Subject: Framed solar module for our ground-mounted tables

We build solar parks and need a framed photovoltaic module of our own, about 500,000 a year. Price decides these jobs, so it must be a cheap product. A laminating and framing plant will build it. They will pay for one die only for the frame's four sides, and their line has no station for driving screws.

Each module stands upright in a bay 2300 mm high and 1150 mm wide, and plugs straight into its neighbours in the next bays with no extension cables. It may be up to 45 mm deep and 35 kg, for two people to lift. Modules travel stacked flat, so nothing may project behind the frame.

We want at least 520 W in full sun. Twenty modules run in series on a 1500 V system, and the inverter takes up to 15 A per string. Early in the day the row in front shades the lowest 200 mm of every module. We still want 40% of the output that the sun then allows. A shadow that lies on part of one module for hours must not damage it.

Our tables have two cross beams, 1480 mm apart on new sites and 1848 mm on older ones. M8 bolts hold the module from behind, in two lines 1082 mm apart. It must bear 5400 Pa of snow and 2400 Pa of wind suction on either table. We could add a third beam, 40 mm wide, across the middle of the older tables, but would rather not.

We earth each frame with an M4 screw and toothed washer, reached from behind. Plugs are the usual 4 mm photovoltaic type to IEC 62852, one male and one female. Parts see -40 to +85 °C, and electrical enclosures and mated plugs must be sealed to IP68.

## Design

## What the bay, the beams and the string ask for

Snow on the whole face is 5400 Pa × 2.278 m × 1.134 m = 13,950 N. Suction is 6200 N, or 1550 N on each of four bolts. The string allows 1500 / 20 = 75 V a module, in the cold and with no load. The shaded lower edge affects every module at once, so the circuit itself must cope with it.

## Filling the bay with cells

I take half cells of 182 x 91 mm, rated 4.25 W. Six columns at 184 mm pitch fit the width; a seventh does not. Two banks of 12 rows fit the height; two more rows would need about 185 mm, and the 2278 mm frame leaves 22. That makes 144 cells and 612 W. I allow 27 W for losses and rate the module at 585 W, 44 V and 13.3 A.

| Choice | Option | Result |
|---|---|---|
| Circuit | 72 full cells in series | Wires lose about 28 W; shade along the bottom reaches every column and stops the module |
| | 144 half cells in series | About 106 V unloaded, over the 75 V allowed |
| | **72 half cells in series, twice in parallel** | Wires lose about 7 W; the upper bank works on when the lower is shaded |
| Rear face | Second glass, both 2 mm | About 4 kg more, so 35 kg with no margin, and the rear glass needs openings |
| | **One 3.2 mm glass and a white polyester sheet** | About 31 kg |
| Connection boxes | One at mid-width | Leads must span more than 1 m to the next module |
| | **Three, 363 mm apart** | Facing lead exits are 339 mm apart at 1150 mm pitch |
| Frame depth | 30 mm | About 315 MPa in snow on the new tables, above yield |
| | 35 mm | About 240 MPa, which is yield |
| | **40 mm** | 195 MPa |

Twelve cells make a string. Two neighbouring strings form a loop of 24, and each upper loop is in parallel with the one below. The three pairs are in series, each with a bypass diode. The circuit stays 12.5 mm or more from the glass edge.

## A frame that is a beam

The long rail spans between the bolts. The laminate passes its load to the nearest rail, so a long rail gets 3.06 N/mm over its middle, falling to nothing over the last 567 mm, and 868 N at each corner from the short rails. On beams 1480 mm apart the middle sees 431 Nm. The section modulus is 2215 mm³, so the stress is 195 MPa against a yield of 240 MPa for 6061-T6. The short rail sees 148 MPa.

One section serves all four rails: a 5.6 mm glass channel, a closed chamber and a 40 mm rear flange for the bolts. The laminate is 4.7 mm thick and laps 9 mm into the channel, with silicone round it. Between glass edge and outer wall there is 1.4 mm; in cooling by 65 K the aluminium closes in by about 1 mm at each end.

Corner keys replace screws. They are pressed into the chambers, and the framing press crimps the rails behind their ribs.

## Keeping the middle clear for a third beam

The banks meet at mid-height, and the simplest place for the boxes is there. A third beam would then cross behind the lids, with only 14 mm between. I move the boxes 69 mm down, which leaves 7 mm between the lids and a 40 mm beam. The price is six ribbons that run down behind the cells. Each lies midway between two cell wires, on an insulating strip and under the rear film, and rises only under a box.

## Boxes that stay dry and shed heat

Each box holds two copper terminals and a diode. Silicone potting stands 3.2 mm or more above live metal, so the lid only sheds water. The diode's tab is soldered flat to a wide terminal, and three windows in the floor let the potting carry heat to the laminate. Where a lead leaves, a clamp squeezes a silicone sleeve by a quarter of its wall and grips the jacket.

## Pieces, materials and processes

| Piece | Material | Process and what it asks |
|---|---|---|
| Rails | Aluminium 6061-T6, anodised | Extruded, mitred, slotted; one void, rounded corners |
| Corner keys | Aluminium 6063-T6, bare | Extruded and sawn; one section |
| Front and rear film | TPE (polyolefin elastomer) | Cut from the roll, trimmed after lamination |
| Backsheet, insulating strips | Polyester film | Cut from the roll |
| Wires, ribbons | Copper, solder-coated | Sheared from the spool; gentle bends |
| Terminals | Copper, tinned | Progressive die; holes clear of the bend |
| Boxes, lids, clamps | Flame-retardant polycarbonate | Injection moulded; 1° draft |
| Lead clip | PA6 | Injection moulded |
| Edge seals, beds | Silicone | Dispensed and cured in place |
| Cable seals | Silicone | Tube cut to length |
| Potting | Silicone gel | Poured into the boxes |

At 500,000 a year the dies and moulds are worth paying for. Glass, cells, cable, connectors and the 45 V, 40 A Schottky diodes are bought.

## From glass to finished module

1. Lay the front film on the glass. Solder cells, wires and ribbons into one circuit and lay it on.
2. Add rear film and backsheet, drawing six ribbon ends through both. Laminate under vacuum and trim.
3. Run silicone into the channels. Press on the long rails, then the short rails with their keys, and crimp.
4. Solder the diodes to the terminals, thread the cable seals on the leads and weld these on; stake the terminals in the boxes and weld the clamps.
5. Glue the boxes over the ribbons; fold and solder these.
6. Tuck the plugs behind the flanges, fit the lead clip, pot the boxes and snap the lids on.

## Verdict on each target

| Target | Verdict |
|---|---|
| Bay 2300 x 1150 mm, depth 45 mm | Met: 2278 x 1134 x 40 mm |
| 35 kg | Met: about 31 kg (glass 20.5, frame 4.6, films and backsheet about 4, cells 1, the rest about 1) |
| Nothing behind the frame | Lids met, 14 mm inside. Plugs lie 12 mm inside when tucked away, but only the stiff leads and one clip keep them there; to be tested in transport |
| 520 W, 15 A | Met by rating: 585 W, 13.3 A; to be flash tested |
| 20 in series on 1500 V | Met by calculation: 53 V unloaded at 25 °C; at 0.3% more per K, about 63 V at -40 °C, or 1270 V a string |
| 40% with the lower edge shaded | Met by layout: the upper bank gives half; to be tested |
| Lasting shadow on one module | To be tested; I estimate the diode at 148 °C at 1.25 times short-circuit current on a module at 75 °C, against 150 °C. At 85 °C, short-circuit current alone brings it to about 143 °C. A shaded cell can take about 14 V in reverse from the other 23 in its loop; its temperature is still to be worked out |
| Snow, beams 1480 mm apart | Rails hold at 195 MPa; glass estimated at 100 MPa where it settles on the beams, to be tested. Tempered float bears 120 MPa but patterned glass only 90 (EN 12150-1), so the order must name float or the stress must come down |
| Snow, beams 1848 mm apart | **Missed on two beams:** 484 MPa. It needs the third beam, which the buyer would rather avoid and hasn't yet agreed to; then an estimated 95 MPa, to be tested |
| Suction 2400 Pa | Rails hold at 215 MPa on the wider beams; the glass and the 2.2 mm flange round the bolts are to be tested, after a sum for the flange's bending, as each bolt pulls 14 mm out from the chamber |
| M8 bolts, M4 earth screw | Met: eight 9 x 14 mm slots, 4.5 mm holes in the long rails. The earth path to the short rails runs through the bare keys, whose ribs bite 0.04 mm into the chambers; its resistance is to be measured |
| Plugging to neighbours | Met: leads of 334 and 377 mm for a 339 mm gap between exits |
| -40 to +85 °C, IP68 | To be tested; an unmated plug is not sealed |
| One die for the frame's sides, no screws on the line | Met: all four rails share a section; the corner keys need a small die of their own |
| Cheap | Not costed; materials, bought parts and line time must be priced before release |

The older tables are the main weakness. A deeper frame could help, but the 45 mm limit leaves far too little for a load that takes the rails to twice their yield stress. The wide flange also costs mass.

design.py (build123d, millimetres) builds the pieces and their assembly, and ends with product, the parts list, where each made piece names the folder of its shop programs. Its other words: joins: how the copies of a body hold; order: each copy with the way it comes from, and how far; stands: false if it is held, hung or bolted down; mounted: what a wall, door or bench holds; carries: the load of its use; yearly: how many are made in a year; spec: the ratings, loads, sizes and flows of such a product; tools: tool points with their payload; harnesses: wires and cables with their ends, holds and runs, cut to length.

FILE: design.py
"""Framed half-cut solar module: 144 cells, 72 in series by two, 44 V and 585 W, with three junction boxes."""
from math import cos, pi, radians, sin, tan

from build123d import *


# Sizes are as the module lies on the line, glass down: x across, y along, z from the sunny face to the back.
LENGTH, WIDTH = 2278, 1134
DEPTH = 40

# Frame
FLANGE = 40
WALL, LIP_T, SHELF_T, FLANGE_T, RAIL_R = 1.6, 3.2, 3.2, 2.2, 0.4
LIP, MOUTH, CHAMBER_W, RELIEF = 12, 5.6, 8.6, 0.3  # front lip, glass channel, key chamber and its corners
RAMP_L, RAMP_H, GROOVE_X, GROOVE_R, GROOVE_H = 2, 0.8, 8, 1.5, 0.6  # the channel's lead-in and silicone groove
INNER_FACE = 2 * WALL + CHAMBER_W
CHAMBER_Z = LIP_T + MOUTH + SHELF_T
CHAMBER_H = DEPTH - FLANGE_T - CHAMBER_Z
# The inner four slots bear 5400 Pa of snow and 2400 Pa of wind. The outer four bear the wind too,
# but the snow only with a third beam under the middle of the long rails.
MOUNT_SLOT, MOUNT_INSET, MOUNT_SPANS = (14, 9), 26, (1480, 1848)  # for M8 bolts (ISO 273 medium) with washers of 20 or more
DRAIN_SLOT, DRAIN_INSET = (8, 4), 5
DRAINS = {LENGTH: (91, 159), WIDTH: (69, 138)}  # from the corners, along the long and the short rails
MITRE_SLOT, MITRE_INSET = (10, 5), 16.5
EARTH_D, EARTH_SPAN = 4.5, 2000  # in the rear flange, for an M4 screw, toothed washer and lug
KEY_LEG, KEY_T, KEY_H, KEY_WALL, KEY_NOSE = 46, 7.8, CHAMBER_H - 0.2, 1.8, 4
KEY_RIBS, KEY_FIRST_RIB, KEY_RIB_PITCH, RIB_LEAN, KEY_BITE = 5, 12, 6, 0.5, 0.04  # the bite is on each side
CRIMP_RIBS, CRIMP_L, CRIMP_H, CRIMP_DEPTH = (2, 4), 3, 10, 0.75  # dimples driven in behind these ribs
KEY_WEB = 3  # across the key's hollow under each of these ribs, to back the crimping punch

# Laminate
EDGE, SHEET_R = 3, 2  # from the frame's outside to the glass; its corners
SHEET_L, SHEET_W = LENGTH - 2 * EDGE, WIDTH - 2 * EDGE
GLASS_T, FRONT_T, REAR_T, BACK_T = 3.2, 0.45, 0.7, 0.35  # the films as laminated, from the cells' middle plane
LAMINATE_T = GLASS_T + FRONT_T + REAR_T + BACK_T
GLASS_Z = LIP_T + (MOUTH - LAMINATE_T) / 2
CELL_Z = GLASS_Z + GLASS_T + FRONT_T
BACK_Z = GLASS_Z + LAMINATE_T

# Cells and their connections
CELL_W, CELL_L, CELL_T, CELL_CHAMFER = 182, 91, 0.18, 7  # half of an M10 wafer
COLUMNS, ROWS, COLUMN_PITCH, ROW_PITCH = 6, 12, 184, 92.5  # in each half of the module
WIRES, WIRE_W, WIRE_T, WIRE_JOG, WIRE_R = 9, 0.5, 0.2, 0.3, 0.8  # on each face of a cell
RIBBON_W, RIBBON_T, RIBBON_R, BUS_GAP = 6, 0.25, 0.5, 3
SHORT_OF_EDGE = 3  # where wires and ribbons end on a cell
STRING_L = (ROWS - 1) * ROW_PITCH + CELL_L
STRING_Y = RIBBON_W / 2 + BUS_GAP + STRING_L / 2
WIRE_Z, WIRE_REACH = (CELL_T + WIRE_T) / 2, (ROW_PITCH + CELL_L) / 2 - SHORT_OF_EDGE
TAIL_OUT = BUS_GAP + RIBBON_W / 2 - WIRE_T
TAIL_L = CELL_L - SHORT_OF_EDGE + TAIL_OUT
LEAD_OUT_W, LEAD_OUT_T, POLE_X = 8, 0.2, 21  # midway between two wires, each side of a break in the centre bus
STRIP_Y, STRIP_W, STRIP_L, STRIP_T = -5, 15, 48, 0.25  # insulation and cushion under the lead-outs

# Junction boxes; heights count from a box's underside
LID_W, LID_L, LID_R, LID_T, LID_EDGE_R, BOX_PITCH, BOX_Y = 88, 84, 15, 2, 1.5, 363, -69
SKIRT_T, SKIRT_H, LID_PLAY, LID_LEAD = 1.2, 3, 0.3, 0.5
BOX_W, BOX_L, BOX_R = LID_W - 2 * (SKIRT_T + LID_PLAY), LID_L - 2 * (SKIRT_T + LID_PLAY), LID_R - SKIRT_T - LID_PLAY
BOX_H, BOX_WALL, BASE_R, FLOOR_R, ROOT_R, DRAFT = 14.5, 2, 2, 0.8, 0.5, 1
CATCH_X, CATCH_W, CATCH_L, BARB, BARB_SLOPE = 16, 7, 10, 1, 20  # wedges outside the wall
LOOP_W, LOOP_L, LOOP_EYE, LOOP_GAP, LOOP_TAPER = 14, 12, (8.5, 10.15), 1.5, 0.2  # the lid's latches
BED_T, BED_INSET, BED_W, FOOT_D, FOOT_X, POT_Z = 0.8, 2.5, 7, 2.5, 24, 13
BOX_Z = BACK_Z + BED_T
RISER_Y, RISER_HOLE, TOE, WINDOW = 25, 12, 9, (64, 11)  # where the lead-out ribbons come up
SEAT_Z, RIB_L, RIB_T, BOSS_D = 4.5, 22, 1.2, 3.4
POST_D, POST_SLOT, HEAD_D, HEAD_H = 2.4, (3.6, 2.6), 4.6, 1  # the slots let the floor grow without pulling the diode
TERMINAL_W, TERMINAL_T, TERMINAL_GAP, TERMINAL_YS = 29, 0.8, 2, (-32, 21)
FIN_H, FIN_R, VENT_D, VENT_Y = 5, 0.8, 3, -24
TERMINAL_X, TERMINAL_Z, TERMINAL_EDGE = (TERMINAL_GAP + TERMINAL_W) / 2, SEAT_Z + TERMINAL_T, TERMINAL_GAP / 2 + TERMINAL_W
DIODE_X, DIODE_BODY, DIODE_TAB = 1.5, (9.2, 10.2, 4.5), (10.5, 10.2, 1.3)  # JEDEC TO-263 case
DIODE_LEG, LEG_W, LEG_T, LEG_PITCH = [(0, 2.65), (1.4, 2.65), (2.3, 0.25), (4.8, 0.25)], 0.8, 0.5, 5.08  # its gull wings
JAW_X, JAW_T, JAW_BORE, NOTCH_W, CLAMP_W = 33.5, 1.5, 5, 10, 13  # the cable clamp
PILOT_W, PILOT_H, PILOT_PLAY = 2, 2, 0.1
SEAL_X, SEAL_D, SEAL_WALL, SEAL_L, SEAL_BORE = JAW_X + JAW_T, 8, 1.2, 8, 7.5  # the bore squeezes the seal's wall by a quarter

# Leads
CABLE_D, CABLE_Y = 5.7, -10
CORE_D, WELD_L = 2.4, 7  # the 4 mm2 conductor and its lap on the terminal
CABLE_Z = TERMINAL_Z + CORE_D / 2 - 0.1  # the weld flattens it
LEAD_Z = BOX_Z + CABLE_Z
LEFT_LEAD = [(-430, -70), (-464, -44), (-494, -4), (-521, 56), (-538, 130)]
RIGHT_LEAD = [(430, -65), (466, -31), (486, -4), (527, 126), (539, 185)]
STUB, LEFT_FREE, RIGHT_FREE = 14, [334], [159, 218]  # free lengths between holds
CLIP_AT, CLIP_TILT, CLIP_L, CLIP_FOOT = (503, 37), 22, 20, 13
CLIP_WALL, CLIP_BORE, PRONG_L, PRONG_GAP = 1.2, 5.6, 5, 20.6
HOOK_END, FLARE_R, FLARE_L = 55, 1.8, 1.5  # the hook leaves a mouth of 4.8

# 4 mm PV connectors, IEC 62852
PLUG_X, PLUG_Z, MALE_Y, FEMALE_Y = 544, BACK_Z + 9.8, 200, 250  # tucked behind the flanges
PLUG_D, NUT_D, NUT_L, NECK_D, NECK_L, SHOULDER = 18.8, 16.5, 20, 13, 15, 36
BARREL_D, BARREL_L, STEP_D, STEP_L, ORING_BORE, ORING_CORD = 8, 22.5, 9.2, 4.5, 7, 1.5  # PV female
SLEEVE_D, MOUTH_D, MOUTH_L, BORE_D, BORE_L, PIN_D, PIN_L = 12, 9.7, 5, 8.1, 23, 4, 9.5  # PV male
LATCH_X, LATCH_T, LATCH_W, LATCH_L, HOOK_L = 7, 1.4, 4, 12, 4

ON_FLOOR = (Align.CENTER, Align.CENTER, Align.MIN)
SIDES = (-1, 1)
BOX_XS = [k * BOX_PITCH for k in (-1, 0, 1)]
FEET = [(2 * k * COLUMN_PITCH + s * POLE_X, 0) for k in (-1, 0, 1) for s in SIDES]
RISERS = [(x, BOX_Y + RISER_Y) for x, _ in FEET]
EARTH_HOLES = [(s * EARTH_SPAN / 2, MOUNT_INSET) for s in SIDES]
POST_YS = [s * RISER_Y / 2 for s in SIDES]
POSTS = [(s * TERMINAL_X, y) for s in SIDES for y in POST_YS]
STAND_OFFS = [(s * FOOT_X, t * (BOX_L / 2 - BED_INSET - BED_W / 2)) for s in SIDES for t in SIDES]
TERMINALS = [Pos(s * TERMINAL_X, 0, SEAT_Z) for s in SIDES]
DIODE = Pos(DIODE_X, 0, TERMINAL_Z)
PORTS = {s: Pos(0, CABLE_Y) * Rot(Z=90 - 90 * s) for s in SIDES}
SEAL = Pos(SEAL_X, 0, CABLE_Z) * Rot(Y=90)


# ---- Frame
def rail_section():
    """Glass channel, key chamber and rear flange; x runs inward from the frame's outside."""
    shelf = LIP_T + MOUTH
    with BuildSketch() as section:
        Polygon((0, 0), (LIP, 0), (LIP, LIP_T - RAMP_H), (LIP - RAMP_L, LIP_T), (WALL, LIP_T), (WALL, shelf),
                (INNER_FACE - RAMP_L, shelf), (INNER_FACE, shelf + RAMP_H), (INNER_FACE, DEPTH - FLANGE_T),
                (FLANGE, DEPTH - FLANGE_T), (FLANGE, DEPTH), (0, DEPTH), align=None)
        with Locations((GROOVE_X, LIP_T + GROOVE_R - GROOVE_H)):
            Circle(GROOVE_R, mode=Mode.SUBTRACT)
        fillet(section.vertices(), RAIL_R)
        with Locations((INNER_FACE / 2, CHAMBER_Z + CHAMBER_H / 2)):
            Rectangle(CHAMBER_W, CHAMBER_H, mode=Mode.SUBTRACT)
            with GridLocations(CHAMBER_W - 2 * RAIL_R, 0, 2, 1):  # round corners that clear the key's sawn edges
                SlotOverall(CHAMBER_H + 2 * RELIEF, 2 * RAIL_R, rotation=90, mode=Mode.SUBTRACT)
    return section.sketch


def mitred(section, length):
    with BuildPart() as bar:
        with BuildSketch(Plane.YZ):
            add(section)
        extrude(amount=length / 2, both=True)
        for side in SIDES:
            split(bisect_by=Plane((side * length / 2, 0, 0), z_dir=(-side, -1, 0)))
    return bar.part


def rail_slots(length):
    """The slots in a rail's back, as (x, y, angle) by their size."""
    return {MOUNT_SLOT: [(s * span / 2, MOUNT_INSET, 0) for s in SIDES for span in MOUNT_SPANS if length == LENGTH],
            DRAIN_SLOT: [(s * (length / 2 - d), DRAIN_INSET, 0) for s in SIDES for d in DRAINS[length]],
            MITRE_SLOT: [(s * (length / 2 - MITRE_INSET), MITRE_INSET, -s * 45) for s in SIDES]}


def dimples(length, face):
    """Four crimps as they stand off a face of the chamber's inner wall, each against a key's rib."""
    with BuildPart() as lugs:
        with BuildSketch(Plane.XZ.offset(-face)):
            ends = [WALL + KEY_FIRST_RIB + k * KEY_RIB_PITCH + RIB_LEAN - CRIMP_L / 2 for k in CRIMP_RIBS]
            with Locations([(s * (length / 2 - end), CHAMBER_Z + CHAMBER_H / 2) for s in SIDES for end in ends]):
                Rectangle(CRIMP_L, CRIMP_H)
        extrude(amount=CRIMP_DEPTH, taper=30)
    return lugs.part


def slotted_rail(length, crimped):
    with BuildPart() as rail:
        add(mitred(rail_section(), length))
        with BuildSketch(Plane.XY.offset(DEPTH)):
            for size, places in rail_slots(length).items():
                for x, y, angle in places:
                    with Locations((x, y)):
                        SlotOverall(*size, rotation=angle)
        extrude(amount=-FLANGE_T - RAIL_R, mode=Mode.SUBTRACT)
        if crimped:
            add(dimples(length, WALL + CHAMBER_W))
            add(dimples(length, INNER_FACE), mode=Mode.SUBTRACT)
    return rail.part


def make_short_rail(crimped=True):
    return slotted_rail(WIDTH, crimped)


def make_long_rail(crimped=True):
    with BuildPart() as rail:
        add(slotted_rail(LENGTH, crimped))
        with Locations([(x, y, DEPTH) for x, y in EARTH_HOLES]):
            Hole(EARTH_D / 2, FLANGE_T)
    return rail.part


def key_section():
    """Two hollow legs with tapered noses and saw-tooth ribs; the ribs that the rails are crimped behind stand on webs."""
    crest, hollow = CHAMBER_W + KEY_BITE, KEY_T - 2 * KEY_WALL
    void_ends = [KEY_T, *[KEY_FIRST_RIB + k * KEY_RIB_PITCH + s * KEY_WEB / 2 for k in CRIMP_RIBS for s in SIDES], KEY_LEG - KEY_NOSE]
    leg = [(1, -KEY_BITE), (KEY_LEG - KEY_NOSE, -KEY_BITE), (KEY_LEG, 1), (KEY_LEG, KEY_T - 1), (KEY_LEG - KEY_NOSE, KEY_T)]
    for k in reversed(range(KEY_RIBS)):
        x = KEY_FIRST_RIB + k * KEY_RIB_PITCH
        leg += [(x + 4, KEY_T), (x + 1.5, crest), (x + RIB_LEAN, crest), (x, KEY_T)]
    with BuildSketch() as section:
        Polygon(*leg, (KEY_T, KEY_T), *[(y, x) for x, y in reversed(leg)], align=None)
        fillet(section.vertices(), RAIL_R)
        with Locations((KEY_WALL, KEY_WALL)):
            RectangleRounded(hollow, hollow, 1, align=Align.MIN, mode=Mode.SUBTRACT)
        for start, end in zip(void_ends[::2], void_ends[1::2]):
            with Locations(Pos((start + end) / 2, KEY_T / 2), Pos(KEY_T / 2, (start + end) / 2) * Rot(Z=90)):
                SlotOverall(end - start, hollow, mode=Mode.SUBTRACT)
    return section.sketch


def make_corner_key():
    with BuildPart() as key:
        extrude(key_section(), KEY_H)
    return key.part


def make_seal(length):
    """The silicone bead, as the laminate's edge has spread it in a rail's channel."""
    with BuildSketch() as section:
        with Locations((WALL, LIP_T - RAMP_H)):
            Rectangle(LIP - RAMP_L / 2 - WALL, MOUTH + 2 * RAMP_H, align=Align.MIN)
        add(rail_section(), mode=Mode.SUBTRACT)
        with Locations((EDGE, GLASS_Z)):
            Rectangle(LIP, LAMINATE_T, align=Align.MIN, mode=Mode.SUBTRACT)
    return mitred(section.sketch, length)


# ---- Laminate
def layer(thickness, radius=0, holes=()):
    """Films and backsheet are laid 10 oversize and knife-trimmed to the glass after lamination; drawn and cut as trimmed"""
    with BuildPart() as sheet:
        with BuildSketch() as outline:
            Rectangle(SHEET_W, SHEET_L)
            if radius:
                fillet(outline.vertices(), radius)
            if holes:
                with Locations(holes):
                    Circle(RISER_HOLE / 2, mode=Mode.SUBTRACT)
        extrude(amount=thickness)
    return sheet.part


def make_glass():
    return layer(GLASS_T, SHEET_R)


def make_front_film():
    return layer(FRONT_T)  # both films melt round the cells and ribbons, which are drawn sunk into them


def make_rear_film():
    """Covers the whole circuit; the lead-outs pass it only under the boxes."""
    return layer(REAR_T, holes=RISERS)


def make_backsheet():
    return layer(BACK_T, holes=RISERS)


def make_strip():
    """Polyester 0.05 between two faces of encapsulant 0.1: it insulates a lead-out from the cell's back, and cushions it."""
    with BuildPart() as strip:
        Box(STRIP_W, STRIP_L, STRIP_T, align=(Align.CENTER, Align.MAX, Align.MIN))
    return strip.part


def make_cell():
    """n-type half cell: plus on the sunny face, minus on the back."""
    with BuildPart() as cell:
        with BuildSketch() as wafer:
            Rectangle(CELL_W, CELL_L)
            chamfer(wafer.vertices().group_by(Axis.Y)[-1], CELL_CHAMFER)
        extrude(amount=CELL_T / 2, both=True)
    return cell.part


def ribbon(points, width, thickness, radius):
    """A flat ribbon whose middle line runs through (y, z) points and bends at that radius."""
    with BuildPart() as strip:
        with BuildLine(Plane.YZ) as path:
            FilletPolyline(points, radius=radius)
        with BuildSketch(Plane(path.line @ 0, x_dir=(1, 0, 0), z_dir=path.line % 0)):
            Rectangle(width, thickness)
        sweep()
    return strip.part


def make_wire():
    """Runs from the face of one cell, through the gap, to the back of the next."""
    return ribbon([(-WIRE_REACH, -WIRE_Z), (-WIRE_JOG, -WIRE_Z), (WIRE_JOG, WIRE_Z), (WIRE_REACH, WIRE_Z)], WIRE_W, WIRE_T, WIRE_R)


def make_tail():
    """Runs from the cell at a string's end onto a bus ribbon."""
    with BuildPart() as tail:
        Box(TAIL_L, WIRE_W, WIRE_T)
    return tail.part


def bus_length(columns):
    return (columns - 1) * COLUMN_PITCH + CELL_W - 2 * SHORT_OF_EDGE


def make_bus(columns):
    with BuildPart() as bus:
        Box(bus_length(columns), RIBBON_W, RIBBON_T)
    return bus.part


def lead_out_path(folded=True):
    """From the centre bus along its strip, under the rear film; up through the box's floor, and over the terminal's edge."""
    foot, seat, run, riser = RIBBON_W / 2, (RIBBON_T + LEAD_OUT_T) / 2, CELL_T / 2 + STRIP_T + LEAD_OUT_T / 2, BOX_Y + RISER_Y
    top = BOX_Z - CELL_Z + TERMINAL_Z + LEAD_OUT_T / 2
    end = [(riser, top), (riser - TOE, top)] if folded else [(riser, top + TOE - (2 - pi / 2) * RIBBON_R)]
    return [(foot, seat), (-foot - RIBBON_R, seat), (STRIP_Y, run), (riser, run), *end]


def make_lead_out(folded=True):
    return ribbon(lead_out_path(folded), LEAD_OUT_W, LEAD_OUT_T, RIBBON_R)


# ---- Junction boxes
def box_form(inset, floor, top=BOX_H, radius=0):
    """The box's drafted shape, so far inside its outer face, between two heights."""
    inset += (BOX_H - top) * tan(radians(DRAFT))
    with BuildPart() as form:
        with BuildSketch(Plane.XY.offset(top)):
            RectangleRounded(BOX_W - 2 * inset, BOX_L - 2 * inset, BOX_R - inset)
        extrude(amount=floor - top, taper=DRAFT)
        if radius:
            fillet(form.edges().group_by(Axis.Z)[0], radius)
    return form.part


def catches():
    """Four wedges outside the wall; their sloping undersides draw the lid's loops down."""
    wall = BOX_L / 2
    with BuildPart() as wedges:
        with BuildSketch(*[Plane.YZ.offset(s * CATCH_X) for s in SIDES]):
            with Locations((wall, BOX_H)):
                Polygon((0, 0), (-BARB, 0), (-BARB, -CATCH_L - 2 * BARB * tan(radians(BARB_SLOPE))), (BARB, -CATCH_L), align=None)
            mirror(about=Plane.YZ)
        extrude(amount=CATCH_W / 2, both=True)
    return wedges.part


def cable_way(diameter, start):
    with BuildPart() as way:
        with BuildSketch(Plane.YZ.offset(start)):
            with Locations((0, CABLE_Z)):
                Circle(diameter / 2)
        extrude(amount=BOX_W / 2)
    return way.part


def clamp_form(width):
    """A drafted block from the cable's axis to the rim."""
    with BuildPart() as form:
        with BuildSketch(Plane.XY.offset(CABLE_Z)):
            with Locations((JAW_X, 0)):
                Rectangle(BOX_W / 2, width, align=(Align.MIN, Align.CENTER))
        extrude(amount=BOX_H - CABLE_Z, taper=-DRAFT)
    return form.part


def clamp_bores():
    return [cable_way(JAW_BORE, TERMINAL_EDGE), cable_way(SEAL_BORE, SEAL_X)]


def make_box(side, staked=True):
    """side: -1 or 1 where the cable leaves, 0 for the middle box."""
    with BuildPart() as box:
        add(box_form(0, 0, radius=BASE_R))
        add(box_form(BOX_WALL, BOX_WALL, radius=FLOOR_R), mode=Mode.SUBTRACT)
        with BuildSketch(Plane.XY.offset(SEAT_Z)):  # ribs that carry the terminals
            with Locations(POSTS):
                SlotOverall(RIB_L, RIB_T)
                Circle(BOSS_D / 2)
        extrude(amount=BOX_WALL - SEAT_Z, taper=-DRAFT)
        if side:
            with BuildSketch(Plane.XY.offset(CABLE_Z)):  # saddle under the clamp's jaw
                with Locations(PORTS[side] * Pos(JAW_X + JAW_T / 2)):
                    SlotOverall(CLAMP_W + JAW_T, JAW_T, rotation=90)
            extrude(amount=BOX_WALL - CABLE_Z, taper=-DRAFT)
        floor = box.faces().filter_by(Plane.XY).filter_by_position(Axis.Z, BOX_WALL, BOX_WALL)[0]
        fillet([edge for rib in floor.inner_wires() for edge in rib.edges()], ROOT_R)
        with BuildSketch():  # the ribbons rise in plain view through one window, and the potting runs under the floor through all
            with GridLocations(0, RISER_Y, 1, 3):
                RectangleRounded(*WINDOW, 3)
        extrude(amount=BOX_WALL, mode=Mode.SUBTRACT)
        with BuildSketch():  # stand-offs that set the bed's thickness
            with Locations(STAND_OFFS):
                Circle(FOOT_D / 2)
        extrude(amount=-BED_T)
        add(catches())
        if side:
            for cut in (clamp_form(NOTCH_W), *clamp_bores()):
                add(PORTS[side] * cut, mode=Mode.SUBTRACT)
        with Locations([(x, y, SEAT_Z) for x, y in POSTS]):
            if staked:
                Cylinder(POST_D / 2, TERMINAL_T, align=ON_FLOOR)
                with Locations((0, 0, TERMINAL_T)):
                    Cylinder(HEAD_D / 2, HEAD_H, align=ON_FLOOR)
            else:
                height = TERMINAL_T + HEAD_H * (HEAD_D / POST_D) ** 2
                Cone(POST_D / 2, POST_D / 2 - height * tan(radians(DRAFT)), height, align=ON_FLOOR)
    return box.part


def make_cable_clamp():
    """Wedged in the wall's notch and lapped behind it, it squeezes the seal; its jaw grips the jacket on the saddle."""
    pilot_l = BOX_W / 2 - BOX_WALL - (BOX_H - CABLE_Z) * tan(radians(DRAFT)) - SEAL_X - PILOT_PLAY
    with BuildPart() as clamp:
        add(clamp_form(CLAMP_W))
        add(box_form(BOX_WALL, 0), mode=Mode.INTERSECT)
        add(clamp_form(NOTCH_W))
        add(box_form(0, 0), mode=Mode.INTERSECT)
        add(box_form(BOX_WALL, POT_Z), mode=Mode.SUBTRACT)
        with BuildSketch(Plane.XY.offset(CABLE_Z)):  # pilots, between saddle and wall
            with Locations([(SEAL_X + PILOT_PLAY, s * (CLAMP_W - PILOT_W) / 2) for s in SIDES]):
                Rectangle(pilot_l, PILOT_W, align=(Align.MIN, Align.CENTER))
        extrude(amount=-PILOT_H, taper=DRAFT)
        for bore in clamp_bores():
            add(bore, mode=Mode.SUBTRACT)
    return clamp.part


def make_cable_seal():
    """A sleeve that seals the lead in the wall, and cushions it where it bends."""
    with BuildPart() as seal:
        Cylinder(SEAL_D / 2, SEAL_L, align=ON_FLOOR)
        Hole(SEAL_D / 2 - SEAL_WALL)
    return seal.part


def make_lid():
    """A cap that sheds water over the box's rim."""
    outer, inner = LID_L / 2, LID_L / 2 - SKIRT_T
    with BuildPart() as lid:
        with BuildSketch():
            RectangleRounded(LID_W, LID_L, LID_R)
        extrude(amount=LID_T, taper=DRAFT)
        fillet(lid.edges().group_by(Axis.Z)[-1], LID_EDGE_R)
        with BuildSketch():  # skirt
            RectangleRounded(LID_W, LID_L, LID_R)
            offset(amount=-SKIRT_T, mode=Mode.SUBTRACT)
        extrude(amount=-SKIRT_H)
        chamfer(lid.faces().sort_by(Axis.Z)[0].inner_wires()[0].edges(), LID_LEAD)
        with Locations([(s * CATCH_X, 0, -SKIRT_H) for s in SIDES]):
            Box(LOOP_W + 2 * LOOP_GAP, LID_L, SKIRT_H, align=ON_FLOOR, mode=Mode.SUBTRACT)
        with BuildSketch(*[Plane.YZ.offset(s * CATCH_X) for s in SIDES]):  # four loops that snap over the wedges
            Polygon((inner, 0), (inner + LOOP_TAPER, 2 * LID_LEAD - LOOP_L), (inner + LOOP_TAPER + LID_LEAD, -LOOP_L),
                    (outer, -LOOP_L), (outer, 0), align=None)
            mirror(about=Plane.YZ)
        extrude(amount=LOOP_W / 2, both=True)
        with Locations([(s * CATCH_X, 0, -LOOP_EYE[1]) for s in SIDES]):
            Box(LOOP_EYE[0], LID_L, LOOP_EYE[1], align=ON_FLOOR, mode=Mode.SUBTRACT)
        fillet([e for e in lid.edges().filter_by(Axis.X).filter_by_position(Axis.Z, 0, 0)
                if abs(e.center().Y) < inner + LID_PLAY and e.length < (LOOP_W - LOOP_EYE[0]) / 2 + LID_PLAY], LID_PLAY)
    return lid.part


def make_terminal():
    """A plate that spreads the diode's heat, with a fin folded up at its far end and a vent for the potting."""
    start, end = TERMINAL_YS
    with BuildPart() as terminal:
        with BuildSketch(Plane.YZ) as side:
            with Locations((end, 0)):
                Rectangle(end - start + FIN_R + TERMINAL_T, FIN_H, align=(Align.MAX, Align.MIN))
            fillet(side.vertices().group_by(Axis.Y)[0].sort_by(Axis.X)[0], FIN_R + TERMINAL_T)
            with Locations((start - FIN_R, TERMINAL_T)):
                RectangleRounded(2 * (end - start), 2 * FIN_H, FIN_R, align=Align.MIN, mode=Mode.SUBTRACT)
        extrude(amount=TERMINAL_W / 2, both=True)
        with BuildSketch():
            with Locations([(0, y) for y in POST_YS]):
                SlotOverall(*POST_SLOT)
            with Locations((0, VENT_Y)):
                Circle(VENT_D / 2)
        extrude(amount=TERMINAL_T, mode=Mode.SUBTRACT)
    return terminal.part


def make_diode():
    """The cathode tab is soldered flat on the plus terminal, toward +x; two formed legs reach the minus terminal."""
    with BuildPart() as diode:
        for size in (DIODE_BODY, DIODE_TAB):
            Box(*size, align=(Align.MIN, Align.CENTER, Align.MIN))
        with Locations([Pos(0, s * LEG_PITCH / 2) * Rot(Z=90) for s in SIDES]):
            add(ribbon(DIODE_LEG, LEG_W, LEG_T, LEG_T))
    return diode.part


def bed_outline(inset):
    inset += BED_INSET
    with BuildSketch() as outline:
        RectangleRounded(BOX_W - 2 * inset, BOX_L - 2 * inset, BOX_R - inset)
    return outline.sketch


def make_bed():
    """A closed bead of silicone between box and backsheet."""
    with BuildPart() as bed:
        with BuildSketch():
            add(bed_outline(0))
            add(bed_outline(BED_W), mode=Mode.SUBTRACT)
            with Locations(STAND_OFFS):
                Circle(FOOT_D / 2, mode=Mode.SUBTRACT)
        extrude(amount=BED_T)
    return bed.part


def make_potting(side):
    """Fills the box from inside the laminate's openings to just under the rim."""
    poles = [x - side * BOX_PITCH for x, _ in FEET[2 * side + 2:][:2]]
    covered = [make_box(side), DIODE * make_diode(), *[place * make_terminal() for place in TERMINALS],
               *[Pos(x, -BOX_Y, CELL_Z - BOX_Z) * make_lead_out() for x in poles]]
    if side:
        covered += [PORTS[side] * piece for piece in (make_cable_clamp(), cable_way(SEAL_D, SEAL_X), cable_way(CABLE_D, TERMINAL_EDGE),
                                                      cable_way(CORE_D, TERMINAL_EDGE - WELD_L))]
    with BuildPart() as potting:
        add(box_form(BOX_WALL, BOX_WALL, POT_Z, FLOOR_R))
        with BuildSketch(Plane.XY.offset(-BED_T)):
            add(bed_outline(BED_W))
        extrude(amount=BED_T + BOX_WALL)
        with BuildSketch(Plane.XY.offset(-BED_T)):
            with Locations([(x, RISER_Y) for x in poles]):
                Circle(RISER_HOLE / 2)
        extrude(amount=CELL_T / 2 + STRIP_T - REAR_T - BACK_T)
        with Locations([(x, y, SEAT_Z) for x, y in POSTS]):  # the posts' heads keep it out of the terminals' slots
            Cylinder(HEAD_D / 2, TERMINAL_T, align=ON_FLOOR, mode=Mode.SUBTRACT)
        for piece in covered:
            add(piece, mode=Mode.SUBTRACT)
    return potting.part


# ---- Leads
def hook_line():
    """The inside of the clip's hook: up beside the cable, over it, and out in a flared lip."""
    with BuildLine() as line:
        arch = CenterArc((0, CLIP_WALL + CLIP_BORE / 2), CLIP_BORE / 2, 180 - DRAFT, HOOK_END + DRAFT - 180)
        Line(arch @ 0, arch @ 0 - (arch % 0) * CLIP_BORE)
        flare = JernArc(arch @ 1, arch % 1, FLARE_R, 2 * (90 - HOOK_END))
        Line(flare @ 1, flare @ 1 + (flare % 1) * FLARE_L)
    return line.wire()


def hook_room():
    """All that lies under the hook, and the gap between the prongs."""
    line = hook_line()
    foot, *_, tip = line.vertices().sort_by(Axis.X)
    with BuildPart() as room:
        with BuildSketch(Plane.XZ):
            with BuildLine():
                add(line)
                Polyline(tip, (CLIP_FOOT, tip.Y), (CLIP_FOOT, foot.Y), foot)
            make_face()
        extrude(amount=CLIP_L / 2, both=True)
        with Locations((CLIP_WALL - CLIP_BORE / 2, 0)):
            Box(CLIP_FOOT, PRONG_GAP, CLIP_WALL, align=(Align.MIN, Align.CENTER, Align.MIN))
    return room.part


def make_lead_clip():
    """A self-adhesive foot with two prongs under the plus lead, and a hook that the lead snaps into from the side."""
    with BuildPart() as clip:
        with BuildSketch():
            Circle(CLIP_FOOT)
            with Locations((PRONG_L, 0)):
                Rectangle(2 * CLIP_FOOT, 2 * CLIP_FOOT, align=(Align.MAX, Align.CENTER), mode=Mode.INTERSECT)
        extrude(amount=CLIP_WALL)
        with BuildSketch(Plane.XZ):
            add(Face(hook_line().offset_2d(CLIP_WALL, side=Side.LEFT)))
        extrude(amount=CLIP_L / 2, both=True)
        split(bisect_by=Plane.XY)
        add(hook_room(), mode=Mode.SUBTRACT)
    return clip.part


def make_gland_nut():
    """Squeezes the connector's seal onto the cable, which enters along z."""
    with BuildPart() as nut:
        with BuildSketch():
            RegularPolygon(NUT_D / 2, 12)
        extrude(amount=NUT_L)
        chamfer(nut.edges().group_by(Axis.Z)[0], 2)
        Cylinder(CABLE_D / 2, NUT_L, align=ON_FLOOR, mode=Mode.SUBTRACT)
        with Locations((0, 0, NUT_L)):
            Hole(NECK_D / 2, NECK_L)
    return nut.part


def plug_body(length):
    """A connector's housing up to its mating face, with the neck that the nut screws onto."""
    with BuildPart() as body:
        with Locations((0, 0, NUT_L - NECK_L)):
            Cylinder(NECK_D / 2, NECK_L, align=ON_FLOOR)
        with Locations((0, 0, NUT_L)):
            Cylinder(PLUG_D / 2, length - NUT_L, align=ON_FLOOR)
        Cylinder(CABLE_D / 2, NUT_L, align=ON_FLOOR, mode=Mode.SUBTRACT)
    return body.part


def make_female_plug():
    with BuildPart() as plug:
        add(plug_body(SHOULDER))
        with Locations((0, 0, SHOULDER)):
            Cylinder(STEP_D / 2, STEP_L, align=ON_FLOOR)
            Cylinder(BARREL_D / 2, BARREL_L, align=ON_FLOOR)
        with Locations((0, 0, SHOULDER + STEP_L / 2)):
            Torus((ORING_BORE + ORING_CORD) / 2, ORING_CORD / 2, mode=Mode.SUBTRACT)
        with Locations((0, 0, SHOULDER + BARREL_L)):  # socket contact
            Hole(PIN_D / 2, PIN_L + 1)
        with BuildSketch(Plane.XZ):  # latch arms
            with Locations((LATCH_X, SHOULDER)):
                Polygon((0, 0), (LATCH_T, 0), (LATCH_T, LATCH_L - HOOK_L), (LATCH_T + 1, LATCH_L - HOOK_L), (1, LATCH_L), (0, LATCH_L), align=None)
            mirror(about=Plane.YZ)
        extrude(amount=LATCH_W / 2, both=True)
    return plug.part


def make_male_plug():
    face, catch, way = SHOULDER + BORE_L, HOOK_L - LATCH_L + 0.2, LATCH_X + LATCH_T + 0.1 - SLEEVE_D / 2
    with BuildPart() as plug:
        add(plug_body(face))
        with Locations((0, 0, face)):
            CounterBoreHole(BORE_D / 2, MOUTH_D / 2, MOUTH_L, BORE_L)
        with Locations((0, 0, SHOULDER)):  # pin contact
            Cylinder(PIN_D / 2, PIN_L, align=ON_FLOOR)
        with BuildSketch(Plane.XZ):  # ways and windows for the latch arms, beside the sleeve
            with Locations((SLEEVE_D / 2, face)):
                Polygon((0, 0), (0, -LATCH_L - 2), (PLUG_D, -LATCH_L - 2), (PLUG_D, catch), (way, catch), (way, 0), align=None)
            mirror(about=Plane.YZ)
        extrude(amount=LATCH_W / 2 + 0.2, both=True, mode=Mode.SUBTRACT)
    return plug.part


def make_o_ring():
    with BuildPart() as ring:
        Torus((ORING_BORE + ORING_CORD) / 2, ORING_CORD / 2)
    return ring.part


# ---- Places. The module stands on a short rail, its back toward -y.
UPRIGHT = Pos(0, DEPTH / 2, LENGTH / 2) * Rot(X=90)
LONG_SIDES = [UPRIGHT * Rot(Z=90 * s) * Pos(0, -WIDTH / 2) for s in SIDES]  # left, right
SHORT_SIDES = [UPRIGHT * Rot(Z=a) * Pos(0, -LENGTH / 2) for a in (0, 180)]  # bottom, top
CORNERS = [rail * Pos(s * (WIDTH / 2 - WALL), WALL, CHAMBER_Z + (CHAMBER_H - KEY_H) / 2) * Rot(Z=45 + 45 * s)
           for rail in SHORT_SIDES for s in SIDES]
BOXES = [UPRIGHT * Pos(x, BOX_Y, BOX_Z) for x in BOX_XS]
MALE, FEMALE = [UPRIGHT * Pos(x, y, PLUG_Z) * Rot(X=-90) for x, y in ((-PLUG_X, MALE_Y), (PLUG_X, FEMALE_Y))]
CLIP = UPRIGHT * Pos(*CLIP_AT, BACK_Z) * Rot(Z=-CLIP_TILT)

# A string runs from minus to plus along its own y. Neighbours point opposite ways, and the halves mirror each other.
CIRCUIT = UPRIGHT * Pos(0, 0, CELL_Z)
COLUMN_XS = [(c - (COLUMNS - 1) / 2) * COLUMN_PITCH for c in range(COLUMNS)]
STRINGS = [CIRCUIT * Pos(x, half * STRING_Y) * Rot(Z=0 if (half > 0) == (c % 2 == 0) else 180)
           for half in SIDES for c, x in enumerate(COLUMN_XS)]
ROW_YS = [(r - (ROWS - 1) / 2) * ROW_PITCH for r in range(ROWS)]
WIRE_XS = [(k - (WIRES - 1) / 2) * CELL_W / WIRES for k in range(WIRES)]
TAIL_Y = STRING_L / 2 + TAIL_OUT - TAIL_L / 2

if __name__ == "__main__":
    cell, wire, tail, long_bus, short_bus = make_cell(), make_wire(), make_tail(), make_bus(2), make_bus(1)
    long_rail, short_rail, long_seal, short_seal = make_long_rail(), make_short_rail(), make_seal(LENGTH), make_seal(WIDTH)
    key, lead_out, bed, terminal = make_corner_key(), make_lead_out(), make_bed(), make_terminal()
    strip, diode, clamp, cable_seal, lid = make_strip(), make_diode(), make_cable_clamp(), make_cable_seal(), make_lid()
    assembly = Compound(children=[
        UPRIGHT * Pos(0, 0, GLASS_Z) * make_glass(),  # Glass-1
        CIRCUIT * Pos(0, 0, -FRONT_T) * make_front_film(),  # Front film-1
        *[string * Pos(0, y) * cell for y in ROW_YS for string in STRINGS],  # Cell
        *[string * Pos(x, y + ROW_PITCH / 2) * wire for y in ROW_YS[:-1] for string in STRINGS for x in WIRE_XS],  # Wire
        *[string * Pos(x, s * TAIL_Y, -s * WIRE_Z) * Rot(Z=90) * tail for s in SIDES for string in STRINGS for x in WIRE_XS],  # Tail
        *[CIRCUIT * Pos(x + COLUMN_PITCH / 2, 2 * half * STRING_Y) * long_bus for half in SIDES for x in COLUMN_XS[::2]],  # End link
        *[CIRCUIT * Pos(s * COLUMN_PITCH, 0) * long_bus for s in SIDES],  # Long bus
        *[CIRCUIT * Pos(s * COLUMN_XS[-1], 0) * short_bus for s in SIDES],  # Short bus
        *[CIRCUIT * Pos(x, STRIP_Y, CELL_T / 2) * strip for x, _ in FEET],  # Insulating strip
        *[CIRCUIT * Pos(*foot) * lead_out for foot in FEET],  # Lead-out
        CIRCUIT * make_rear_film(),  # Rear film-1
        CIRCUIT * Pos(0, 0, REAR_T) * make_backsheet(),  # Backsheet-1
        *[side * long_rail for side in LONG_SIDES],  # Long rail
        *[side * short_rail for side in SHORT_SIDES],  # Short rail
        *[side * long_seal for side in LONG_SIDES],  # Long seal
        *[side * short_seal for side in SHORT_SIDES],  # Short seal
        *[corner * key for corner in CORNERS],  # Corner key
        *[box * Pos(0, 0, -BED_T) * bed for box in BOXES],  # Bed
        BOXES[0] * make_box(-1),  # Minus box-1
        BOXES[1] * make_box(0),  # Middle box-1
        BOXES[2] * make_box(1),  # Plus box-1
        *[box * place * terminal for box in BOXES for place in TERMINALS],  # Terminal
        *[box * DIODE * diode for box in BOXES],  # Diode
        *[BOXES[1 + s] * PORTS[s] * clamp for s in SIDES],  # Cable clamp
        *[BOXES[1 + s] * PORTS[s] * SEAL * cable_seal for s in SIDES],  # Cable seal
        BOXES[0] * make_potting(-1),  # Minus potting-1
        BOXES[1] * make_potting(0),  # Middle potting-1
        BOXES[2] * make_potting(1),  # Plus potting-1
        *[box * Pos(0, 0, BOX_H) * lid for box in BOXES],  # Lid
        CLIP * make_lead_clip(),  # Lead clip-1
        MALE * make_male_plug(),  # Male plug-1
        MALE * make_gland_nut(),  # Male nut-1
        FEMALE * make_female_plug(),  # Female plug-1
        FEMALE * make_gland_nut(),  # Female nut-1
        FEMALE * Pos(0, 0, SHOULDER + STEP_L / 2) * make_o_ring(),  # O-ring-1
    ])


# ---- Product
N, BACK, FRONT = len(STRINGS), [0, -1, 0], [0, 1, 0]
POLES = ("Minus", "Middle", "Plus")
CLAMPS = {"Minus": ["Cable clamp-1"], "Middle": [], "Plus": ["Cable clamp-2"]}
SEALS = {"Minus": ["Cable seal-1"], "Middle": [], "Plus": ["Cable seal-2"]}  # threaded on their leads before the weld
CENTRE_BUS = ["Short bus-1", "Long bus-1", "Long bus-2", "Short bus-2"]  # from minus to plus, broken above each box
MALE_PLUG, FEMALE_PLUG = [f"MC4 {kind} PV connector 1500 V 30 A IP68" for kind in ("male", "female")]


def copies(name, count, first=0):
    return [f"{name}-{first + k + 1}" for k in range(count)]


def at(place, x=0, y=0, z=0):
    return [round(v, 2) for v in (place * Pos(x, y, z)).position]


def made(names, material, finish, **more):
    return {name: {"folder": name.lower().replace(" ", "_").replace("-", "_"), "material": material, "finish": finish, **more} for name in names}


def lay(*names, travel=30):
    return {"put": list(names), "from": BACK, "travel": travel}


def pour(*names):
    return {"put": list(names), "in_place": "poured"}


def circuit_joins():
    """Every soldered joint in the laminate."""
    pairs = [(name, CENTRE_BUS[(k + 1) // 2]) for k, name in enumerate(copies("Lead-out", len(FEET)))]
    for string in range(N):
        column, cells = string % COLUMNS, copies("Cell", N * ROWS)[string::N]
        buses = [CENTRE_BUS[(column + 1) // 2], f"End link-{string // 2 + 1}"][::-1 if column % 2 else 1]  # at its minus and plus ends
        for row in range(ROWS - 1):
            pairs += [(name, c) for name in copies("Wire", WIRES, (row * N + string) * WIRES) for c in cells[row:row + 2]]
        for end in (0, 1):
            pairs += [(name, c) for name in copies("Tail", WIRES, (end * N + string) * WIRES) for c in (cells[-end], buses[end])]
    return [[a, b, "solder"] for a, b in pairs]


def stringing():
    """Cells and wires are laid in turn, from each string's plus end; all is soldered before it meets the films."""
    steps = [{"put": copies("End link", COLUMNS) + CENTRE_BUS}, {"put": copies("Tail", N * WIRES, N * WIRES), "from": FRONT, "travel": 2}]
    for row in reversed(range(ROWS)):
        wires = copies("Wire", N * WIRES, (row - 1) * N * WIRES) if row else copies("Tail", N * WIRES)
        steps += [lay(*copies("Cell", N, row * N), travel=2), lay(*wires, travel=2)]
    return [*steps, lay(*copies("Insulating strip", len(FEET))), lay(*copies("Lead-out", len(FEET)))]


def lead(side, kind, place, route, free):
    """A 4 mm2 lead, welded to its outer terminal on the bench, before that goes into the box, and crimped in its connector."""
    name, box, out = POLES[1 + side], BOXES[1 + side], [side, 0, 0]
    points = [at(UPRIGHT, x, y, LEAD_Z) for x, y in route]
    holds = {"clamp": {"by": SEALS[name][0], "after": CLAMPS[name][0], "at": at(box, side * (BOX_W / 2 - BOX_WALL / 2), CABLE_Y, CABLE_Z), "along": out}}
    if side > 0:
        holds["clip"] = {"by": "Lead clip-1", "after": "Lead clip-1", "at": at(CLIP, z=CLIP_WALL + CLIP_BORE / 2),
                         "along": [sin(radians(CLIP_TILT)), 0, cos(radians(CLIP_TILT))]}
        points[3:3] = ["clip", free[1]]
    return {"name": name, "after": f"Diode-{2 + side}", "holds": holds, "runs": [["box", STUB, "clamp", free[0], *points, "plug"]],
            "ends": {"box": {"on": f"Terminal-{6 if side > 0 else 1}", "by": "weld", "at": at(box, side * (TERMINAL_EDGE - WELD_L / 2), CABLE_Y, CABLE_Z), "out": out},
                     "plug": {"on": f"{kind} plug-1", "drawn": f"{kind} nut-1", "by": "MC4", "at": at(place), "out": [0, 0, -1]}},
            "cables": [{"kind": "1x4 PV cable", "d": CABLE_D, "from": "box", "to": "plug", "cores": [[name, "1", "1", "black", 14]]}]}


product = {
    "name": "Half-cut solar module 585 W",
    "yearly": 500000,
    "pieces": {
        "Glass": {"bought": f"tempered low-iron solar glass {SHEET_L} x {SHEET_W} x {GLASS_T}", "material": "glass", "finish": "clear"},
        "Cell": {"bought": "TOPCon half cell 182 x 91, 0.625 V 4.25 W", "material": "crystal silicon", "finish": "#101a38 paint", "grams": 7},
        **made(["Front film", "Rear film"], "TPE", "clear"),  # POE encapsulant, a clear polyolefin elastomer that melts and cures
        **made(["Backsheet", "Insulating strip"], "polyester film", "#f2f3f6 plastic"),  # both have facings on the polyester
        **made(["Terminal"], "copper ETP", "tin"),
        # wires and ribbons come on the spool with 20 um of solder, and are sheared as they are laid
        **made(["Wire", "Tail", "Long bus", "Short bus"], "copper ETP", "tin"),
        **made(["End link"], "copper ETP", "tin", folder="long_bus"),
        **made(["Lead-out"], "copper ETP", "tin", set=True),
        **made(["Long rail", "Short rail"], "aluminium 6061-T6", "aluminium", set=True),
        **made(["Corner key"], "aluminium 6063-T6", "aluminium"),
        **made(["Long seal", "Short seal", "Bed"], "silicone", "white rubber"),
        **made(["Cable seal"], "silicone", "black rubber"),
        **made([f"{pole} box" for pole in POLES], "PC V0", "#242528 plastic", set=True),
        **made(["Lid", "Cable clamp"], "PC V0", "#242528 plastic"),
        **made([f"{pole} potting" for pole in POLES], "silicone gel", "white rubber"),  # two-part RTV potting that cures firm and conducts 0.5 W/mK
        **made(["Lead clip"], "PA6", "white plastic"),
        "Diode": {"bought": "Schottky bypass diode VBT4045BP, TO-263, 45 V 40 A", "finish": "black plastic", "grams": 1.5},
        **{name: {"bought": MALE_PLUG, "material": "PC", "finish": "black plastic"} for name in ("Male plug", "Male nut")},
        **{name: {"bought": FEMALE_PLUG, "material": "PC", "finish": "black plastic"} for name in ("Female plug", "Female nut")},
        "O-ring": {"bought": FEMALE_PLUG, "material": "silicone", "finish": "red rubber"},
    },
    "joins": [
        *circuit_joins(),
        # in the laminate the films are the glue
        ["Front film-1", "Glass-1", "glue"], ["Rear film-1", "Front film-1", "glue"], ["Backsheet-1", "Rear film-1", "glue"],
        *[[c, film, "glue"] for c in copies("Cell", N * ROWS) for film in ("Front film-1", "Rear film-1")],
        *[[f"Insulating strip-{c + 1}", other, "glue"] for c in range(COLUMNS) for other in (f"Cell-{c % 2 * (ROWS - 1) * N + c + 1}", "Rear film-1")],
        *[[f"{kind} seal-{k}", other, "glue"] for kind in ("Long", "Short") for k in (1, 2) for other in (f"{kind} rail-{k}", "Glass-1", "Backsheet-1")],
        *[[f"Corner key-{k + 1}", rail, "crimp"] for k, long in enumerate((1, 2, 2, 1)) for rail in (f"Short rail-{k // 2 + 1}", f"Long rail-{long}")],
        *[[f"Bed-{k}", other, "glue"] for k, pole in enumerate(POLES, 1) for other in (f"{pole} box-1", "Backsheet-1")],
        *[[f"{POLES[k // 2]} box-1", f"Terminal-{k + 1}", "stake"] for k in range(6)],
        *[[other, f"Terminal-{k + 1}", "solder"] for k in range(6) for other in (f"Diode-{k // 2 + 1}", f"Lead-out-{k + 1}")],
        ["Cable clamp-1", "Minus box-1", "weld"], ["Cable clamp-2", "Plus box-1", "weld"],  # ultrasonic shear welds, drawn as melted
        *[[f"{pole} potting-1", f"{pole} box-1", "glue"] for pole in POLES],
        *[[f"Lid-{k}", f"{pole} box-1", "snap"] for k, pole in enumerate(POLES, 1)],
        ["Lead clip-1", "Backsheet-1", "glue"],  # by adhesive tape under its foot, which is left off
    ],
    "order": [
        {"put": ["Glass-1"]}, lay("Front film-1"),
        {"group": "circuit", "steps": stringing()}, lay("@circuit", travel=60),
        lay("Rear film-1", travel=90), lay("Backsheet-1", travel=150),
        # here the stack is laminated under vacuum, 15 minutes at 145 C, with the ribbons' ends taped flat, and then trimmed
        *[step for k, s in enumerate(SIDES, 1) for step in (
            {"group": f"side {k}", "steps": [{"put": [f"Long rail-{k}"]}, pour(f"Long seal-{k}")]},
            {"put": [f"@side {k}"], "from": [s, 0, 0], "travel": 50})],
        *[step for k, s in enumerate(SIDES, 1) for step in (
            {"group": f"end {k}", "steps": [{"put": [f"Short rail-{k}"]},
                                            {"put": [f"Corner key-{2 * k - 1}"], "from": [s, 0, 0], "travel": 60},
                                            {"put": [f"Corner key-{2 * k}"], "from": [-s, 0, 0], "travel": 60}, pour(f"Short seal-{k}")]},
            {"put": [f"@end {k}"], "from": [0, 0, s], "travel": 60})],
        pour(*copies("Bed", 3)),
        *[step for k, pole in enumerate(POLES) for step in (
            {"group": f"{pole} diode", "steps": [{"put": copies("Terminal", 2, 2 * k)}, lay(f"Diode-{k + 1}", *SEALS[pole])]},
            {"group": pole, "steps": [{"put": [f"{pole} box-1"]}, lay(f"@{pole} diode"), *[lay(name, travel=60) for name in CLAMPS[pole]]]},
            lay(f"@{pole}", travel=180))],
        # the plugs come crimped on their leads, and only the stiff leads keep them behind the flanges
        {"put": ["Male plug-1", "Male nut-1"], "from": [1, 0, 0], "travel": 40},
        {"put": ["Female plug-1", "Female nut-1", "O-ring-1"], "from": [-1, 0, 0], "travel": 40},
        lay("Lead clip-1", travel=180),
        pour(*[f"{pole} potting-1" for pole in POLES]), lay(*copies("Lid", 3), travel=330),
    ],
    "harnesses": [lead(-1, "Male", MALE, LEFT_LEAD, LEFT_FREE), lead(1, "Female", FEMALE, RIGHT_LEAD, RIGHT_FREE)],
    "stands": False,
    "mounted": copies("Long rail", 2),  # by four bolts: on the inner slots snow bends them to 195 MPa, on the outer ones wind to 215
    "carries": [{"on": ["Glass-1"], "newtons": 13950, "way": BACK}],  # 5400 Pa of snow, with two mounting beams across the back
    "spec": {"size": [WIDTH, DEPTH, LENGTH], "grams": 31000, "cooling": "AN",
             "ip": "IP68",  # of the potted boxes and of mated plugs; an open plug is not sealed
             "volts": 1500, "bil_kv": 16, "hz": 0,  # the string that it is insulated for
             "watts": 585, "amps": 13.3, "ka": 0.014,
             "loads": [{"on": "Glass-1", "newtons": 6200, "way": FRONT}],  # 2400 Pa of wind suction
             "mates": [["Female plug-1", "PV female"], ["Male plug-1", "PV male"],
                       *[[rail, slots] for rail in copies("Long rail", 2) for slots in (
                           "inner mounting slots 9 x 14, on two beams", "outer mounting slots 9 x 14, in snow over 2400 Pa on three beams")]],
             # it is exchanged with the string open, but its leads carry up to 53 V in any daylight
             "swap": {"pull": FRONT, "grip": "Long rail-1", "release": "mounting bolts and connector latches", "live": False, "tools": True}},
}
